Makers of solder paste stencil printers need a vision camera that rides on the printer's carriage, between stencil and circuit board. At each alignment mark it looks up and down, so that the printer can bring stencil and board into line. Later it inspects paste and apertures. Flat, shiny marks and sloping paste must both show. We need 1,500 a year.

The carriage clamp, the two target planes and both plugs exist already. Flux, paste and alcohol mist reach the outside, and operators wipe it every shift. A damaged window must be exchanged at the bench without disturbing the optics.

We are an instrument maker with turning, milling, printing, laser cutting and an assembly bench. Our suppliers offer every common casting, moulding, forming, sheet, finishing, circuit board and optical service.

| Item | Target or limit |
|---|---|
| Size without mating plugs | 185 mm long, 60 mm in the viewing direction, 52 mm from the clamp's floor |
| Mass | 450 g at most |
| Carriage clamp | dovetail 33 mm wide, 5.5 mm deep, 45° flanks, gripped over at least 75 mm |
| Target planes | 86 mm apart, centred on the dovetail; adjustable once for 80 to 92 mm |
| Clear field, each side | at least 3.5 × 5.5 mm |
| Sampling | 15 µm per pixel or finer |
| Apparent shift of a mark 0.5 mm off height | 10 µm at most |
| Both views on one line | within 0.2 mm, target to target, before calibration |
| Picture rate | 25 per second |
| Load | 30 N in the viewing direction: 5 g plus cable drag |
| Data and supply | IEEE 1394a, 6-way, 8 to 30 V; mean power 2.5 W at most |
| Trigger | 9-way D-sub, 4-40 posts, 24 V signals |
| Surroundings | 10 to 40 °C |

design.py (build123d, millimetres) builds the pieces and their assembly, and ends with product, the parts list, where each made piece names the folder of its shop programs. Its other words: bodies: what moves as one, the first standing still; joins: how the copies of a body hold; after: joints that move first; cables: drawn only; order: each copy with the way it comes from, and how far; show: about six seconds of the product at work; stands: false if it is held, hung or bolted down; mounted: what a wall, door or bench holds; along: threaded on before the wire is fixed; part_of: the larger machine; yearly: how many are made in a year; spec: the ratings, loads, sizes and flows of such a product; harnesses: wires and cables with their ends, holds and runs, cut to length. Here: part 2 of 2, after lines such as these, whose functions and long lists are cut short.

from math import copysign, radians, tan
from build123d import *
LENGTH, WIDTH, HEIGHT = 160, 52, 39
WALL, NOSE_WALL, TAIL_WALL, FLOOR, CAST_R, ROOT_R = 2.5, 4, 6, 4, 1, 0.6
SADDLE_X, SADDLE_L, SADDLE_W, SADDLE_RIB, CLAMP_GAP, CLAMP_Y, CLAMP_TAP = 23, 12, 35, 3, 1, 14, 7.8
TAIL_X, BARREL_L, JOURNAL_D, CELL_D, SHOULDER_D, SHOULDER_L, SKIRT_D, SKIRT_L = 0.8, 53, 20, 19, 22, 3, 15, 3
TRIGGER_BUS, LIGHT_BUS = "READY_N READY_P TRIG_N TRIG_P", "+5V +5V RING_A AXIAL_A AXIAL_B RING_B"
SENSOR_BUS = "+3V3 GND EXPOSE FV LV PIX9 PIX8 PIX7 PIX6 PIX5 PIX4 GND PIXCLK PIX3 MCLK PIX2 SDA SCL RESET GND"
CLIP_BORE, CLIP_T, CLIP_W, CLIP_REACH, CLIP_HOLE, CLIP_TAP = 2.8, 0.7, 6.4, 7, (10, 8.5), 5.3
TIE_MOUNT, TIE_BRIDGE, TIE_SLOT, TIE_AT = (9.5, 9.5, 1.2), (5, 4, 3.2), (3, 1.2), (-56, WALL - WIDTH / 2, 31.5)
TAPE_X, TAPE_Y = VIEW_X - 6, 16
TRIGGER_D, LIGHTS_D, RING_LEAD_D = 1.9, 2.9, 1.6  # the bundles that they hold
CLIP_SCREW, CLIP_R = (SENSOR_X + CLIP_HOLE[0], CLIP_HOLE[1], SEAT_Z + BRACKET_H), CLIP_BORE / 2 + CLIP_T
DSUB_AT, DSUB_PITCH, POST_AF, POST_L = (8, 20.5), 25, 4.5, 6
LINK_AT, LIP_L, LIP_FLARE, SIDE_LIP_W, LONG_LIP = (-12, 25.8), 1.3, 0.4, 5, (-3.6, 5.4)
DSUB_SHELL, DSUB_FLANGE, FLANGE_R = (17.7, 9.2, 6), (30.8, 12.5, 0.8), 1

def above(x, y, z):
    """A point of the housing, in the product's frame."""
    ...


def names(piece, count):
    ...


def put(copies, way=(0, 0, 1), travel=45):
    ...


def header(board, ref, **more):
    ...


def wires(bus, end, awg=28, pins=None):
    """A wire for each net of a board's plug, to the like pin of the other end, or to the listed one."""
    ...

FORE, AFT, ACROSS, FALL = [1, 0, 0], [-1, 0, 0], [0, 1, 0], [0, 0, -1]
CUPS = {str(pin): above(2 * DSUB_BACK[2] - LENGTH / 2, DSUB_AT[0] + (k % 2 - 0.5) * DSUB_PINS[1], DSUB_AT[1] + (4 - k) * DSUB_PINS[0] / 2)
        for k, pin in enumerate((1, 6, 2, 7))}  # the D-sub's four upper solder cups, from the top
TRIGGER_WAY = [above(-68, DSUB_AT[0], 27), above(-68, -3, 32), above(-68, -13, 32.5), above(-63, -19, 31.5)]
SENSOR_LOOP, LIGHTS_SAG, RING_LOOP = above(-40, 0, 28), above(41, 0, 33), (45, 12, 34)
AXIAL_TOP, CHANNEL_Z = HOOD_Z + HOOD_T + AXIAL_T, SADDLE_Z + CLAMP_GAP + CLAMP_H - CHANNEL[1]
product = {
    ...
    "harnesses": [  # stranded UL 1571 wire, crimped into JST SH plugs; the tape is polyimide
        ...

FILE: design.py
        {"name": "Trigger", "after": "Trigger connector-1",
         "ends": {"dsub": {"on": "Trigger connector-1", "by": "solder", "at": [sum(c) / len(CUPS) for c in zip(*CUPS.values())], "out": FORE, "pins": CUPS},
                  "plug": header("Main board-1", "J4", after="Jack post-2")},
         "holds": {"tie": {"tie": "Tie mount-1", "at": above(*Vector(TIE_AT) + (0, TIE_BRIDGE[2] + TRIGGER_D / 2, 0)), "along": FORE, "after": "Jack post-2"}},
         "runs": [{"via": ["dsub", 45, *TRIGGER_WAY, "tie"], "cover": "twisted", "dressed": True}, {"via": ["tie", 26, "plug"], "cover": "twisted"}],
         "wires": wires(TRIGGER_BUS, "dsub", pins=sorted(CUPS))},
        # Two-row JST SHD plugs with gold contacts; the loose loop of fine wires lets the sensor board be centred
        {"name": "Sensor", "after": "Jack post-2",
         "ends": {"plug": header("Main board-1", "J2"), "sensor": header("Sensor board-1", "J1", after="Bracket screw-2")},
         "runs": [["plug", 33, SENSOR_LOOP, "sensor"]],
         "wires": wires(SENSOR_BUS, "sensor", 32)},
        # In black braid past the sensor board's edge, clear of the focus ring, and through the clamp's channel
        {"name": "Lights", "after": "Cable clip-1",
         "ends": {"plug": header("Main board-1", "J3"), "axial": header("Axial light board-1", "J1")},
         "holds": {"clip": {"by": "Cable clip-1", "at": above(*Vector(CLIP_SCREW) + (0, CLIP_REACH, CLIP_R)), "along": FORE, "after": "Clip screw-1"},
                   "channel": {"by": "tape", "on": "Barrel clamp-1", "at": above(SADDLE_X, 0, CHANNEL_Z + LIGHTS_D / 2), "along": FORE}},
         "runs": [{"via": ["plug", 40, "clip", 39, "channel"], "cover": "braid"}, ["channel", 29, LIGHTS_SAG, "axial"]],
         "wires": wires(LIGHT_BUS, "axial")},
        # Soldered through the board from its back; the tape takes the plug's pull off the joints, and keeps the loop from the lid's post
        *[{"name": f"Ring light {view}", "after": f"Ring light board-{k}",
           "ends": {"ring": header(f"Ring light board-{k}", "J1", out=[0, -s, 0]),
                    "plug": header("Axial light board-1", ref, after=f"@window {k}", keyed="too short to reach the other ring light's socket")},
           "holds": {"tape": {"by": "tape", "on": "Axial light board-1", "at": above(TAPE_X, s * TAPE_Y, AXIAL_TOP + RING_LEAD_D / 2), "along": AFT, "after": f"@window {k}"}},
           "runs": [["ring", 9, "tape", 22, above(RING_LOOP[0], s * RING_LOOP[1], RING_LOOP[2]), "plug"]],
           "wires": wires(f"+5V RING_{view}>RING", "ring")} for view, k, s, ref in (("A", 2, 1, "J2"), ("B", 1, -1, "J3"))],
    ],
    "order": [
        {"put": ["Housing-1"]}, put(names("Mount dowel", 2)), put(names("Dovetail dowel", 2), FALL),
        put("Dovetail plate-1", FALL), put(names("Dovetail screw", 4), FALL),
        put("Main board-1"), put(names("Board screw", 4)),
        {"put": ["Link socket-1"], "path": [[TAIL_WALL + LIP_L + 1, 0, 0], [0, 0, 45]]}, put(names("Socket screw", 2), AFT),
        {"put": ["Tie mount-1"], "path": [[0, TIE_BRIDGE[2], 0], [0, 0, 45]]}, put("Trigger connector-1", AFT), put(names("Jack post", 2), AFT),
        {"group": "rear lens", "steps": [{"put": ["Rear lens-1"]}, put("Focus lock ring-1", AFT)]},
        {"group": "sensor", "steps": [{"put": ["Sensor bracket-1"]}, put("Sensor board-1", AFT), put(names("Sensor screw", 2), AFT), put("@rear lens", FORE)]},
        put("@sensor"), put(names("Bracket screw", 2)),
        {"group": "lens", "steps": [{"put": ["Lens barrel-1"]}, put("Front lens-1", FORE), put("Front ring-1", FORE)]},
        {"put": ["@lens"], "path": [[SKIRT_L, 0, 0], [0, 0, 45]]}, put("Barrel clamp-1"), put(names("Clamp screw", 2)),
        {"group": "head", "steps": [{"put": ["Prism mount-1"]}, put(names("Prism", 2)), put(names("Light trap", 2)), put(names("Splitter plate", 2))]},
        put("@head"), put(names("Mount screw", 3)),
        {"group": "hood", "steps": [{"put": ["Light hood-1"]}, put(names("Opal plate", 2), FALL)]},
        put("@hood"), put("Axial light board-1"), put(names("Hood screw", 2)), put("Cable clip-1"), put("Clip screw-1"),
        *[step for k, s in ((1, -1), (2, 1)) for step in (
            {"group": f"window {k}", "steps": [{"put": [f"Window insert-{k}"]}, put(f"Diffuser-{k}", [0, s, 0]), put(f"Window pane-{k}", [0, -s, 0]),
                                               put(f"Ring light board-{k}", [0, -s, 0]), put(names("Ring light screw", 2 * k)[-2:], [0, -s, 0])]},
            put(f"@window {k}"))],
        put(names("Window seal", 2)), put("Lid-1"), put(names("Lid screw", 8)),
    ],
    "show": [{"light": on, "seconds": 1} for on in (False, True, False, True, False, True)],
    "spec": {
        "size": [LENGTH + DSUB_FLANGE[2] + POST_L, WIDTH, None], "range_c": [10, 40],
        "volts": 12, "watts": 5.2,  # 8 to 30 V from the 1394 cable; 5.2 W in a flash of all lights, 1.2 W between
        "mates": [["Dovetail plate-1", "carriage dovetail 33 x 45 deg"], ["Trigger connector-1", "D-sub DE-9"], ["Link socket-1", "IEEE 1394a 6-way"]],
        "loads": [{"on": "Housing-1", "newtons": 30, "way": [0, -1, 0]}],  # 5 g of the carriage, and the cables' drag
    },
}
